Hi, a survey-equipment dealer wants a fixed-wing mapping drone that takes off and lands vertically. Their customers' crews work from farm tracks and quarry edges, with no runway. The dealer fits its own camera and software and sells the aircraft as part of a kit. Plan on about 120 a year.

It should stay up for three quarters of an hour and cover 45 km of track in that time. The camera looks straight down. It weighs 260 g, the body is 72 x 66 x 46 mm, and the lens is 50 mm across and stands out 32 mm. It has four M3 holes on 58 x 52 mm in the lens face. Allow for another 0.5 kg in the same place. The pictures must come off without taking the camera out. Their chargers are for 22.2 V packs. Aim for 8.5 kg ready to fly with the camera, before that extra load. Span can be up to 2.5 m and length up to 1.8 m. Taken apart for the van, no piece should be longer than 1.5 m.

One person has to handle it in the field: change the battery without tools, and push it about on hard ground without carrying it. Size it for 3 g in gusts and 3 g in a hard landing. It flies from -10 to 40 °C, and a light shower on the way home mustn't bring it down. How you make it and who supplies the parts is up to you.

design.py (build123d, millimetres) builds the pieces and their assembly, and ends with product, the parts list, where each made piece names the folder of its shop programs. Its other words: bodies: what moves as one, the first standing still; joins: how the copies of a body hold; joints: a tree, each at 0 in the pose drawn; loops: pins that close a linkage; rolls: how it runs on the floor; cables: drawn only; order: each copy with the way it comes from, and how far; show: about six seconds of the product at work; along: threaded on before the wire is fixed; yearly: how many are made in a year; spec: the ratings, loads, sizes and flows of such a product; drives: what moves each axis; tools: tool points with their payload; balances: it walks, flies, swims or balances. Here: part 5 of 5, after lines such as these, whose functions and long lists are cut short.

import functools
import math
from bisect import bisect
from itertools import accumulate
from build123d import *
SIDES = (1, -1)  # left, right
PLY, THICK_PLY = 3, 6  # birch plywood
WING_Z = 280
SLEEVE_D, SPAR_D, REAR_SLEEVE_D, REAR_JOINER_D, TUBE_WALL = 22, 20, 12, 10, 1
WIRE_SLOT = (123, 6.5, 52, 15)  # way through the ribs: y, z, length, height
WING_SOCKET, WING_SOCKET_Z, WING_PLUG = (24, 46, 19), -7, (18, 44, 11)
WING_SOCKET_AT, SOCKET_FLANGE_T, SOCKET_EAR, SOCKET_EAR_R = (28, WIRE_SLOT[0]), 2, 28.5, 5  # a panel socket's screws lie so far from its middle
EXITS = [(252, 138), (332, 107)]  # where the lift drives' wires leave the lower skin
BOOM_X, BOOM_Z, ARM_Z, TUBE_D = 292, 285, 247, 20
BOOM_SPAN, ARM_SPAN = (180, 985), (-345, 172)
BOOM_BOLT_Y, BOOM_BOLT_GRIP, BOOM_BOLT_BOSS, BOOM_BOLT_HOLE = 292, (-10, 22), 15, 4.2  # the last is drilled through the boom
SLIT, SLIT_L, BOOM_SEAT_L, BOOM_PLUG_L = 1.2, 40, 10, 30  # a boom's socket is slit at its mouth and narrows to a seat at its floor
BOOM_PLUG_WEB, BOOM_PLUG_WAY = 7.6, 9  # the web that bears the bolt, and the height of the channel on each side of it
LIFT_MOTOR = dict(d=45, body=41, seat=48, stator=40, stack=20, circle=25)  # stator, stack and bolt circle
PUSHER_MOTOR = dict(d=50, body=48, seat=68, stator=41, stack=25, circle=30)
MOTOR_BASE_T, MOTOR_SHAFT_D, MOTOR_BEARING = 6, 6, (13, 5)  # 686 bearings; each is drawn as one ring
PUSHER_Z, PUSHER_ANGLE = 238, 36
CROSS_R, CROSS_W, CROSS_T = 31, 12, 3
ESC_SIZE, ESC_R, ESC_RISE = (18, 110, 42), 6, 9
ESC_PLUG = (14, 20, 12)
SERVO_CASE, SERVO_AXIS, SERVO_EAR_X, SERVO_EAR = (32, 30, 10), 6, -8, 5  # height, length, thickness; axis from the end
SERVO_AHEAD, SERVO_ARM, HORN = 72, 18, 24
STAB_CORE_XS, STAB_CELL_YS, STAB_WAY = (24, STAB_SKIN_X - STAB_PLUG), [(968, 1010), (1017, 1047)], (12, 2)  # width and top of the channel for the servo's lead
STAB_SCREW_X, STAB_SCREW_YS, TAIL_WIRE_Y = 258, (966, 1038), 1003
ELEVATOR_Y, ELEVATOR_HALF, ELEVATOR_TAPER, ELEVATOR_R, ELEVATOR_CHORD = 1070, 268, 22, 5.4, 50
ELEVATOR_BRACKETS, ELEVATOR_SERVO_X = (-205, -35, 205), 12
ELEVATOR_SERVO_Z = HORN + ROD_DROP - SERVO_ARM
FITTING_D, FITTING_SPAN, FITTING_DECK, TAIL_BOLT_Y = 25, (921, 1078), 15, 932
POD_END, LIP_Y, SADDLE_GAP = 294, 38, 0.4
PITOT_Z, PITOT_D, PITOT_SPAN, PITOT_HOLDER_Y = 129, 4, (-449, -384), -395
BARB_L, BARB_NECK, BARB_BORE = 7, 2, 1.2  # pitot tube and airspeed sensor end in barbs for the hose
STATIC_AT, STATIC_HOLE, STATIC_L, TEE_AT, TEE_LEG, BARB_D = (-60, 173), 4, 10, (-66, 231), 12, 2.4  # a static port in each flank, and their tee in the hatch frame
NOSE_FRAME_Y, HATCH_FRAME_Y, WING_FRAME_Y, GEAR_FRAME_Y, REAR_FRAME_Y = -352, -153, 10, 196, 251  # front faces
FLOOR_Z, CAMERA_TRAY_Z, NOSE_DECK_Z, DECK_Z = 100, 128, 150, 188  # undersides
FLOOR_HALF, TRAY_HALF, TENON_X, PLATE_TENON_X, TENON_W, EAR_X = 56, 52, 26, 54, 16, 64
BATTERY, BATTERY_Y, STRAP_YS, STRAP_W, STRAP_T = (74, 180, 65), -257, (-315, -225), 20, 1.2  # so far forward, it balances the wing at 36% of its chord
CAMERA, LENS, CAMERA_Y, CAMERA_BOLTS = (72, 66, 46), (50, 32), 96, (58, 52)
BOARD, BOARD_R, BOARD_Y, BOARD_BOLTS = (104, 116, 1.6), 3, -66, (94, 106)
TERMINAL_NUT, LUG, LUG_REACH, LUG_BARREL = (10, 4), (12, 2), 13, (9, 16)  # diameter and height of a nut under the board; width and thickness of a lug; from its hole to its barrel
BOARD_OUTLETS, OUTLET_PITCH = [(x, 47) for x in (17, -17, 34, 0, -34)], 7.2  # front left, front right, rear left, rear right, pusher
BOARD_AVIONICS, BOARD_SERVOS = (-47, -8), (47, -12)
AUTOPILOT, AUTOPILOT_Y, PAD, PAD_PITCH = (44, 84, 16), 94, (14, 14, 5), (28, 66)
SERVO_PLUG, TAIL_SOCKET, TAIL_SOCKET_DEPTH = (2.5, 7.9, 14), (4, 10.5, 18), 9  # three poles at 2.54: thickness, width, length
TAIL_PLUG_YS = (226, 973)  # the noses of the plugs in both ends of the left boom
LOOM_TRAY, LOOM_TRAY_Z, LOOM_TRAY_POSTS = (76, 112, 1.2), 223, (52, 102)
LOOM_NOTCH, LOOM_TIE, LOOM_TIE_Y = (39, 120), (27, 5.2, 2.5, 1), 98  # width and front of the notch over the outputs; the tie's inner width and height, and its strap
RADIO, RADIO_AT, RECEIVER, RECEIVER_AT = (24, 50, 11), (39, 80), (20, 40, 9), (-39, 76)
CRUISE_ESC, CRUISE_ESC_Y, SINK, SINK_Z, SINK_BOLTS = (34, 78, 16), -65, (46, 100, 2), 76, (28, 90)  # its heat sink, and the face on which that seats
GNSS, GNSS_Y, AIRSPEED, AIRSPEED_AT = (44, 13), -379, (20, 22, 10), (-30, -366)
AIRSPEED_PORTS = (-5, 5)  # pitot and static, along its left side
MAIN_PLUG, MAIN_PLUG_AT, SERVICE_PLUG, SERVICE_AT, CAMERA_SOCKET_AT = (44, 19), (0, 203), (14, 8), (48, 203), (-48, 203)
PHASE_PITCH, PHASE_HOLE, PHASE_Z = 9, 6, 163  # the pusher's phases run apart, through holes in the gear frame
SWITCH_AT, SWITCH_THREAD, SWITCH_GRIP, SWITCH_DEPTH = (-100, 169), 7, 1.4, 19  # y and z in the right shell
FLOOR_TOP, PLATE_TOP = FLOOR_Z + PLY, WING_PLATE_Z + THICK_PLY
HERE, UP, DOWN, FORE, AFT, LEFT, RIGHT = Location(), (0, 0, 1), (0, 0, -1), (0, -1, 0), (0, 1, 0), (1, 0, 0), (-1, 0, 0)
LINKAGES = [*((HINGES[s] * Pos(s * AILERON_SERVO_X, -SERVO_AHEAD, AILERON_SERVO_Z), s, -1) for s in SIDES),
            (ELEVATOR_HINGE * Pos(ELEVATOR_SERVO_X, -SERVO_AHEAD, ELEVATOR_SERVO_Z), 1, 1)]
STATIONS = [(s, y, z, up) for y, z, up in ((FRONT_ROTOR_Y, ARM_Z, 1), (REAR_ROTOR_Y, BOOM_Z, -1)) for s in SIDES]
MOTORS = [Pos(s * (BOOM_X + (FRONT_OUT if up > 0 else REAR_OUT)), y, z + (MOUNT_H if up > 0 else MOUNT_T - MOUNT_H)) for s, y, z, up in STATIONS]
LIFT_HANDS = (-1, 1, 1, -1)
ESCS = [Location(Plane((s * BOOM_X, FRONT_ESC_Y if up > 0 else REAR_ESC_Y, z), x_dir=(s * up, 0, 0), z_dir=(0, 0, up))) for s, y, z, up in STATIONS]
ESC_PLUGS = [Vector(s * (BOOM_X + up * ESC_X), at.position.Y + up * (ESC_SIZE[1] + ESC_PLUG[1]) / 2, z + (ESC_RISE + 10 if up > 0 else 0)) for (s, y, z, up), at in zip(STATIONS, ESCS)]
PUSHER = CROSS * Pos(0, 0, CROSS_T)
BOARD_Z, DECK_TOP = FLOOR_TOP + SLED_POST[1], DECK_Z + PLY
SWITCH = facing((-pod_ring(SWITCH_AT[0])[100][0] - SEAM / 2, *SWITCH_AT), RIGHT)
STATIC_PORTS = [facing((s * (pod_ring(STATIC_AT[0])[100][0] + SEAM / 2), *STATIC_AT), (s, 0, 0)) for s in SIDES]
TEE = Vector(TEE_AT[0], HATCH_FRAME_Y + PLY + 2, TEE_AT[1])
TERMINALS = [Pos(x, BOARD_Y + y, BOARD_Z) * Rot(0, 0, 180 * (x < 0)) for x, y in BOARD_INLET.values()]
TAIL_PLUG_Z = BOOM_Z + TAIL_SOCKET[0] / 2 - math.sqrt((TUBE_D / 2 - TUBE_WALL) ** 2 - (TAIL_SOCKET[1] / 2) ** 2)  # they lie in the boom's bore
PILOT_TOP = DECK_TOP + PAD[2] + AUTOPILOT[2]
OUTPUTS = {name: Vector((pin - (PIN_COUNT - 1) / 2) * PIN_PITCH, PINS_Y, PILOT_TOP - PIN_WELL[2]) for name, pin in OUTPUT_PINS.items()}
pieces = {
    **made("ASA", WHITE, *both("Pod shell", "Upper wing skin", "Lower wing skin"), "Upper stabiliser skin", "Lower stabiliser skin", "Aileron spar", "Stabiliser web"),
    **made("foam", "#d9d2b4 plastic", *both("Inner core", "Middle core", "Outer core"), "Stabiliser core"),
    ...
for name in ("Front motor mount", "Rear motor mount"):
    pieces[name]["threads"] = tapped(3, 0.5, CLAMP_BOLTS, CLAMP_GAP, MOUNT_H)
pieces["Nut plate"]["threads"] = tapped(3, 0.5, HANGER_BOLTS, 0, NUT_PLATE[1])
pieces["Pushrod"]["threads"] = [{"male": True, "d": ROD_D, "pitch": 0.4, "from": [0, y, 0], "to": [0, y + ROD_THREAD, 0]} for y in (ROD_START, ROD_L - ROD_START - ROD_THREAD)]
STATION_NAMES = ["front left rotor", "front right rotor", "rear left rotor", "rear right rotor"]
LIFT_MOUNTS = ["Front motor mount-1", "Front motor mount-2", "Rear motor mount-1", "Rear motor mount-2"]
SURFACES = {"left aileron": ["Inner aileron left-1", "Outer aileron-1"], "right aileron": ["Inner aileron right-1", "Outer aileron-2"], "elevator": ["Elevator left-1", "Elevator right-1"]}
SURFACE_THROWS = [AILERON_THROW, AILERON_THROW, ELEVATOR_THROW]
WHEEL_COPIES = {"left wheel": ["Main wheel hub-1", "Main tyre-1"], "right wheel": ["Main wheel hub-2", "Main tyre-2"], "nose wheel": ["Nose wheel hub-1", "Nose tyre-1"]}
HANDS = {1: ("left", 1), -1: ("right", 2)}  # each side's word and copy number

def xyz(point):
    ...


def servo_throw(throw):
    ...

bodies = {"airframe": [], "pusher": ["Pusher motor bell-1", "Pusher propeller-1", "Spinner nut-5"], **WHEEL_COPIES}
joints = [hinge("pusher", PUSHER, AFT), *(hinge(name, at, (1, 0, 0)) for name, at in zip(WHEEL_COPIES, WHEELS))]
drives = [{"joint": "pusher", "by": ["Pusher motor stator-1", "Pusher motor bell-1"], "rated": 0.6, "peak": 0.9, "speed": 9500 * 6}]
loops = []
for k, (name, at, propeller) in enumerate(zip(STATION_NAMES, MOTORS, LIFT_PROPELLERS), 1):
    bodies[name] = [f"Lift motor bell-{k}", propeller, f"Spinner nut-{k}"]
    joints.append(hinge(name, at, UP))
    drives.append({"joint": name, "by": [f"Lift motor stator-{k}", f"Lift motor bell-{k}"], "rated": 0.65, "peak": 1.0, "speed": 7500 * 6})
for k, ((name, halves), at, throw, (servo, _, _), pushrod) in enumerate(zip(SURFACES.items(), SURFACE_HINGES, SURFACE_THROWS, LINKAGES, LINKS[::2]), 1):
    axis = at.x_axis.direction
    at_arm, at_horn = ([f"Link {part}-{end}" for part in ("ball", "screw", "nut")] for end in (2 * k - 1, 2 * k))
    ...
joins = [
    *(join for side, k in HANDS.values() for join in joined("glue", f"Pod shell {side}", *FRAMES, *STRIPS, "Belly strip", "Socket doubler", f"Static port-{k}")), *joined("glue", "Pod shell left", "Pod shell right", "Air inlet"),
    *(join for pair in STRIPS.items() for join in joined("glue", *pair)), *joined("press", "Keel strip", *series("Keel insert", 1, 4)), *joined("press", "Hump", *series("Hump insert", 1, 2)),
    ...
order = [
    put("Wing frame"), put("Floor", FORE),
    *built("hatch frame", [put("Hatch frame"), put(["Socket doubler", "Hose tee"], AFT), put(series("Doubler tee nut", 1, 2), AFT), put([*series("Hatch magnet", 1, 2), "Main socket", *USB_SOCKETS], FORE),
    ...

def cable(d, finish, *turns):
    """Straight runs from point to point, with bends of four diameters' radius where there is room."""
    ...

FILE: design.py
def ribbon(finishes, across, *turns):
    """Thin cores side by side; across is the way in which they lie at the start."""
    points = [Vector(p) for p in turns]
    ways = [(b - a).normalized() for a, b in zip(points, points[1:])]
    cores = []
    for k, finish in enumerate(finishes):
        core = [points[0] + Vector(across) * CORE_D * (k - (len(finishes) - 1) / 2)]
        for corner, way, after in zip(points[1:], ways, ways[1:] + ways[-1:]):
            core.append(core[-1] + way * ((corner - core[-1]).dot(way + after) / way.dot(way + after)))
        cores.append(cable(CORE_D, finish, *core))
    return cores


RED, DARK, GREY = "red rubber", "black rubber", "grey rubber"
SERVO_CORES = (DARK, RED, "yellow rubber")  # ground, supply, signal
BOARD_TOP, SLOT_Z = BOARD_Z + BOARD[2], WING_Z + WIRE_SLOT[1]
LOOM_ZS = (LOOM_TRAY_Z + LOOM_TRAY[2] + 2, 249)  # the wing's looms run along their tray and fold back over it: slack to lift the wing by 120 and more
POWER_TURN_Y, SIGNAL_TURN_Y, POWER_POLES_Y, SIGNAL_POLES_Y, POLE_PITCH = 182, 24, 139, 107, 4  # the power pairs fold behind the wing's plugs, the signal leads ahead of them
PILOT_FRONT, PILOT_REAR, PILOT_Z = AUTOPILOT_Y - AUTOPILOT[1] / 2, AUTOPILOT_Y + AUTOPILOT[1] / 2, PILOT_TOP - AUTOPILOT[2] / 2
CRUISE_SIDE, CRUISE_REAR, CRUISE_Z = CRUISE_ESC[0] / 2, CRUISE_ESC_Y + CRUISE_ESC[1] / 2, SINK_Z + CRUISE_ESC[2] - 4
CRUISE_D, POWER_D, PHASE_D, SIGNAL_D, BATTERY_LEAD_D, CORE_D = 4, 3.6, 3, 2.2, 8.5, 1.3  # silicone wire: 12 AWG, 14 AWG, 16 AWG, a pair of 26 AWG, 6 AWG, 22 AWG
USB_D, HOSE_D, COIL_R = 3, 2.6, 7.6  # the hose is silicone, of 1.5 bore
PLUG_Z, SOCKET_X = WING_Z + WING_SOCKET_Z - WING_PLUG[2], WING_SOCKET_AT[0] + WING_SOCKET[0] / 2


def from_board(x, y, high):
    return [(x, BOARD_Y + y, BOARD_TOP), (x, BOARD_Y + y, high)]


def from_outlet(k, way, high):
    """The plus (-1) or minus (1) lead of one of the board's outlets."""
    x, y = BOARD_OUTLETS[k]
    return from_board(x, y + way * OUTLET_PITCH / 2, high)


def pole_x(s, place):
    """One of the four places across a wing's plug, counted outward."""
    return s * (WING_SOCKET_AT[0] + (place - 1.5) * POLE_PITCH)


def from_output(name):
    """Up from a plug on the autopilot, over the notch's edge and forward through the tie."""
    (x, y, z), low = OUTPUTS[name] + Vector(0, 0, SERVO_PLUG[2]), LOOM_ZS[0]
    return [(x, y, z), (x, y, z + 10), (x, LOOM_NOTCH[1] - 2, z + 10), (x, LOOM_TIE_Y + 7, low)]


def to_wing(name, place):
    """From an output to the front of the tray, and back up to a wing's plug."""
    x, (low, high) = OUTPUTS[name].X, LOOM_ZS
    pole = pole_x(math.copysign(1, x), place)
    return [*from_output(name), (x, SIGNAL_TURN_Y, low), (x, SIGNAL_TURN_Y, high), (pole, SIGNAL_POLES_Y, high), (pole, SIGNAL_POLES_Y, PLUG_Z)]


def coil(start, end, turns):
    """Slack in the left boom: from one point to another, with so many whole turns about the boom's axis on the way."""
    first, last = (math.atan2(z - BOOM_Z, x - BOOM_X) for x, _, z in (start, end))
    sweep = (last - first) % math.tau + turns * math.tau
    count = math.floor(sweep / math.radians(65))
    spots = [(first + sweep * k / count, start[1] + (end[1] - start[1]) * (k + 2) / (count + 4)) for k in range(1, count)]
    return [start, *((BOOM_X + COIL_R * math.cos(t), y, BOOM_Z + COIL_R * math.sin(t)) for t, y in spots), end]


def from_socket(s, lane):
    return s * SOCKET_X, lane, SLOT_Z


def lift_wiring(k):
    s, y, z, up = STATIONS[k]
    (low, high), plug, motor_at = LOOM_ZS, ESC_PLUGS[k], MOTORS[k].position
    (exit_x, exit_y), place = (EXITS[1], 3) if up > 0 else (EXITS[0], 2)
    lanes = [exit_y + up * off for off in (-4, 0, 4)]

    def to_plug(lane, off):
        x, end, level = s * (exit_x + off), plug.X + s * off, plug.Z - (0 if up > 0 else 3)
        under = [from_socket(s, lane), (x, lane, SLOT_Z), (x, lane, WING_Z - 25), (x, plug.Y + (47 if up > 0 else -75), WING_Z - 25)]
        return [*under, (end, plug.Y + up * 23, level), (end, plug.Y + up * ESC_PLUG[1] / 2, level)]

    leads = [cable(SIGNAL_D, GREY, *to_wing(STATION_NAMES[k].removesuffix(" rotor"), place)), cable(SIGNAL_D, GREY, *to_plug(lanes[2], 0))]
    for way, lane in zip(SIDES, lanes):
        colour, x, riser = RED if way > 0 else DARK, pole_x(s, 1.5 - s * up + way / 2), from_outlet(k, -way, 150)
        fold = [(x, riser[1][1], low), (x, POWER_TURN_Y, low), (x, POWER_TURN_Y, high), (x, POWER_POLES_Y, high), (x, POWER_POLES_Y, PLUG_Z)]
        leads += [cable(POWER_D, colour, *riser, *fold), cable(POWER_D, colour, *to_plug(lane, 2.5 * way))]
    for off in (-4, 0, 4):
        start = Vector(plug.X, ESCS[k].position.Y - up * ESC_SIZE[1] / 2, z + (17 if up > 0 else -21) + off)
        end = motor_at + Vector(s * off, up * math.sqrt((LIFT_MOTOR["d"] / 2 - 0.5) ** 2 - off ** 2), MOTOR_BASE_T / 2)
        under_boom = [] if up > 0 else [(s * (BOOM_X + 28), start.Y + 40, start.Z)]
        leads.append(cable(PHASE_D, DARK, start, start - Vector(0, up * 15, 0), *under_boom, end + Vector(0, up * 13, 0), end))
    return leads


def aileron_wiring():
    leads = []
    for at, s, _ in LINKAGES[:2]:
        near, end = ((at * Pos(-s * (SERVO_CASE[0] + off), -12, 0)).position for off in (28, 0))
        leads += [*ribbon(SERVO_CORES, AFT, *to_wing(f"{HANDS[s][0]} aileron", 1)), *ribbon(SERVO_CORES, AFT, from_socket(s, 118), (s * 500, 118, SLOT_Z), near, end)]
    return leads

def elevator_wiring():
    """Four lengths: pod, wing, boom and tail. On each side of the connectors in the boom's ends lies a coil, by which that half comes out to the fingers."""
    (front, rear), low, beside = TAIL_PLUG_YS, TAIL_PLUG_Z, BOOM_X + (BOOM_PLUG_WEB / 2 + TUBE_D / 2 - TUBE_WALL) / 2
    socket = lambda y, off=0: (BOOM_X, y + TAIL_SOCKET_DEPTH - TAIL_SOCKET[2] - off, low)
    plug = lambda y, off=0: (BOOM_X, y + SERVO_PLUG[2] + off, low)
    channel = lambda y, way: (beside, y + way * (BOOM_PLUG_L / 2 + 5), BOOM_Z)
    wing = [from_socket(1, 124), (BOOM_X, 124, SLOT_Z), *coil((BOOM_X, BOOM_SPAN[0] + 5, low + 1), socket(front, 6), 4), socket(front)]
    boom = [plug(front), *coil(plug(front, 6), channel(BOOM_BOLT_Y, -1), 3), *coil(channel(TAIL_BOLT_Y, 1), socket(rear, 5), 1), socket(rear)]
    x, y, slot_y = ELEVATOR_SERVO_X - SERVO_CASE[0] + 4, ELEVATOR_Y - SERVO_AHEAD + SERVO_AXIS, TAIL_WIRE_Y + 4
    tail = [plug(rear), *coil(plug(rear, 5), (BOOM_X - COIL_R, slot_y, BOOM_Z), 2), (STAB_CORE_XS[1], TAIL_WIRE_Y, BOOM_Z), (STAB_CORE_XS[0] - 2, TAIL_WIRE_Y, BOOM_Z),
            (9, y + 20, BOOM_Z), (x, y + 20, BOOM_Z - 1), (x, y, BOOM_Z + ELEVATOR_SERVO_Z - 2.5)]
    return [core for across, turns in ((AFT, to_wing("elevator", 0)), (AFT, wing), (LEFT, boom), (LEFT, tail)) for core in ribbon(SERVO_CORES, across, *turns)]


def power_wiring():
    plug_x, plug_z = MAIN_PLUG_AT
    outlet = BATTERY_Y + BATTERY[1] / 2 - 38  # the battery's leads leave it 170 mm from the compass
    leads = []
    for way, colour, terminal in zip((-1, 1), (RED, DARK), TERMINALS):
        pole, lug = plug_x + way * MAIN_PLUG[0] / 4, (terminal * Pos(LUG_REACH, 0, BOARD[2] + LUG_BARREL[1])).position
        (_, y, _), side = from_outlet(4, way, 0)[0], -FLOOR_HALF - 14
        leads += [cable(BATTERY_LEAD_D, colour, (pole, outlet, FLOOR_TOP + BATTERY[2]), (pole, outlet, plug_z), (pole, HATCH_FRAME_Y - 24, plug_z)),
                  cable(BATTERY_LEAD_D, colour, (pole, HATCH_FRAME_Y + 14, plug_z), (pole, lug.Y, plug_z), lug + Vector(0, 0, 15), lug),
                  cable(CRUISE_D, colour, *from_outlet(4, way, 150), (side, y, 150), (side, y - 22, CRUISE_Z), (-CRUISE_SIDE, y - 22, CRUISE_Z))]
    base_y, beside = POD_END + CROSS_T + MOTOR_BASE_T / 2, CAMERA[0] / 2 + 14
    for x in (-PHASE_PITCH, 0, PHASE_PITCH):
        z = PHASE_Z - x  # they pass the camera one over the other
        past_camera = [(x, 29, CRUISE_Z + 3), (x, 29, z), (beside, 50, z), (beside, 135, z), (x, GEAR_FRAME_Y - 14, PHASE_Z), (x, GEAR_FRAME_Y + 16, PHASE_Z)]
        leads.append(cable(CRUISE_D, DARK, (x, CRUISE_REAR, CRUISE_Z), *past_camera, (x, REAR_FRAME_Y, 186), (x, base_y, 186),
                           (x, base_y, PUSHER_Z - math.sqrt((PUSHER_MOTOR["d"] / 2 - 0.5) ** 2 - x * x))))
    return leads


def hoses():
    """The airspeed sensor has the pitot tube on one barb, and both static ports on the other. Each hose is drawn from the tip of the barb that it grips"""
    tip, z = AIRSPEED_AT[0] + AIRSPEED[0] / 2 + BARB_L, NOSE_DECK_Z - AIRSPEED[2] / 2
    pitot_y, static_y = (AIRSPEED_AT[1] + y for y in AIRSPEED_PORTS)
    left, right = ([(at * Pos(0, 0, -STATIC_L - off)).position for off in (0, 14)] for at in STATIC_PORTS)
    leg = lambda way: [TEE + Vector(way) * (TEE_LEG + off) for off in (12, 0)]
    return [cable(HOSE_D, "clear", *turns) for turns in (
        [(0, PITOT_SPAN[1], PITOT_Z), (0, pitot_y, PITOT_Z), (0, pitot_y, z), (tip, pitot_y, z)],
        [(tip, static_y, z), (0, static_y, z), (0, static_y, 120), (-45, static_y, 120), (-45, -335, 120), (-72, -260, 132), (-72, -200, 205), *leg(FORE)],
        [*left, (72, -95, 236), (-20, -125, 236), *leg(LEFT)], [*right, (-82, -100, 205), *leg(RIGHT)])]


def signal_wiring():
    to_pilot = lambda x, z: [(x, PILOT_FRONT - 18, z), (x, PILOT_FRONT, z)]
    bridge = lambda x, z, end: [(u, PILOT_FRONT + 10, v) for u, v in ((x, z), (x, PILOT_TOP + 8), (end, PILOT_TOP + 8), (end, PILOT_TOP))]
    mast, (sensor_x, sensor_y), sensor_z = NOSE_DECK_Z + PLY + GNSS[1], AIRSPEED_AT, NOSE_DECK_Z - AIRSPEED[2]
    low, high, tray, camera = PILOT_Z - 1, PILOT_Z + 4, LOOM_ZS[0], CAMERA_TRAY_Z + PLY + CAMERA[2]
    from_usb = lambda x, z: [(x, HATCH_FRAME_Y + 14, z), (x, -120, z)]
    return [cable(SIGNAL_D, GREY, *from_output("pusher"), (OUTPUTS["pusher"].X, -34, tray), (64, -40, tray), (64, -40, CRUISE_Z), (CRUISE_SIDE, -40, CRUISE_Z)),
            cable(3.4, GREY, *from_board(*BOARD_AVIONICS, PILOT_Z), (BOARD_AVIONICS[0], -5, PILOT_Z), *to_pilot(-14, PILOT_Z)),
            *ribbon((DARK, RED), AFT, *from_output("supply"), (OUTPUTS["supply"].X, -48, tray), (30, -92, tray), (BOARD_SERVOS[0], -92, tray), *from_board(*BOARD_SERVOS, tray)[::-1]),
            cable(3, GREY, (0, GNSS_Y, mast), (0, GNSS_Y, 180), (43, -360, 180), (47, -340, 180), (79, -250, 170), (79, -135, 170), (55, -60, high), (55, 0, high), *to_pilot(12, high)),
            cable(2.6, GREY, (sensor_x - 4, sensor_y, sensor_z), (sensor_x - 4, sensor_y, 127), (-48, -360, 127), (-48, -335, 127), (-79, -260, 140), (-79, -140, 150), (-55, -60, high), (-55, 0, high), *to_pilot(-8, high)),
            cable(USB_D, GREY, *from_usb(*SERVICE_AT), (12, -60, low), (12, 0, low), *to_pilot(6, low)),
            cable(USB_D, GREY, *from_usb(*CAMERA_SOCKET_AT), (-56, -85, 165), (-56, 20, 165), *((-22, CAMERA_Y - CAMERA[1] / 2 - off, 165) for off in (22, 0))),
            *ribbon((DARK, RED), UP, *((SWITCH * Pos(0, 0, -SWITCH_DEPTH - off)).position for off in (0, 14)), (-7, -60, low), (-7, 0, low), *to_pilot(-2, low)),
            cable(2, GREY, *bridge(RADIO_AT[0], DECK_TOP + RADIO[2], 18)), cable(2, GREY, *bridge(RECEIVER_AT[0], DECK_TOP + RECEIVER[2], -18)),
            cable(2.6, GREY, (14, CAMERA_Y + 20, camera), (14, CAMERA_Y + 20, camera + 8.5), (14, 166, camera + 6), (14, 166, PILOT_Z), (14, PILOT_REAR, PILOT_Z))]


# Rails
#   22.2 V, 70 A in hover, 120 A in transition, 213 A for seconds with all five drives at their limits: battery (240 A), main plug (pulling it cuts all drives),
#     6 AWG with bolted lugs, shunts on the power board (10 mV an ampere, to 330 A), and five XT60 outlets, each behind a 50 A fuse of its own (F1 to F5)
#   No fuse is common to drives and controls: a shorted drive drops out alone, and the autopilot and the servos stay alive
#   6 V, 3 A: fuse F7 and converter U3 on the power board, two cores to the autopilot's output rail, and on to the three servos
#   5 V, 3 A: fuse F6 and converter U1, six cores (with the current and voltage signals) to the autopilot, and on to radios, sensors and camera
# Drives
#   four lift motors, held to 42 A (44 N each) by a 50 A controller on each tube, with a 14 AWG pair from the board and a signal lead from the autopilot, both by way of the wing's plug, and three phases
#   pusher motor, held to 45 A by the 60 A cruise controller in the belly (its fins shed 11 W at 12 K), with a 12 AWG pair, a signal lead and three 12 AWG phases
#     (37 A and 7 W a metre each; they lie apart, and rise by 35 K at most)
#   The motors are sensorless and are braked by their controllers; each servo has its driver and potentiometer inside, and a three-core lead
# Inputs of the autopilot: arming switch (it stops every motor), satellite receiver, airspeed sensor (a pitot and a static hose), receiver, radio, camera trigger, USB from the service socket under the hatch
# The camera is read out by a USB lead of its own, from the second socket under the hatch
# The small plugs of sensors, radios and board, and the slack by which sled, camera and servos come out, are left out
# The cores of a grey lead are drawn as one
cables = [*(lead for k in range(len(STATIONS)) for lead in lift_wiring(k)), *aileron_wiring(), *elevator_wiring(), *power_wiring(), *signal_wiring(), *hoses()]

product = {
    "name": "Fixed-wing VTOL survey drone", "yearly": 120, "pieces": pieces, "bodies": bodies, "joins": joins, "joints": joints, "loops": loops, "drives": drives,
    "tools": [{"on": "Camera-1", "at": [0, CAMERA_Y, CAMERA_TRAY_Z], "payload_kg": 0.5}],  # beyond the camera's own mass
    "balances": True,
    "rolls": {"along": [0, -1, 0], "wheels": [[name, copies[1]] for name, copies in WHEEL_COPIES.items()]},
    "cables": cables, "order": order,
    "show": [*({"move": {f"{name} servo": way * sense * servo_throw(throw) for name, sense, throw in zip(SURFACES, (1, -1, 1), SURFACE_THROWS)}, "seconds": seconds}
               for way, seconds in ((1, 0.7), (-1, 1), (0, 0.5))),
             {"move": {"pusher": 1440, "roll": 300}, "seconds": 1.5, "steady": True},
             {"move": {**{name: 2160 * hand for name, hand in zip(STATION_NAMES, LIFT_HANDS)}, "pusher": 3600}, "seconds": 2.5, "steady": True}],
    "spec": {"grams": 8500, "volts": 22.2, "run_hours": 0.75,
             "loads": [*({"on": mount, "newtons": 49, "way": UP, "at": xyz(at.position)} for mount, at in zip(LIFT_MOUNTS, MOTORS)),  # full thrust, without the current limit
                       {"on": "Cross mount-1", "newtons": 40, "way": FORE, "at": xyz(PUSHER.position)}]},
}
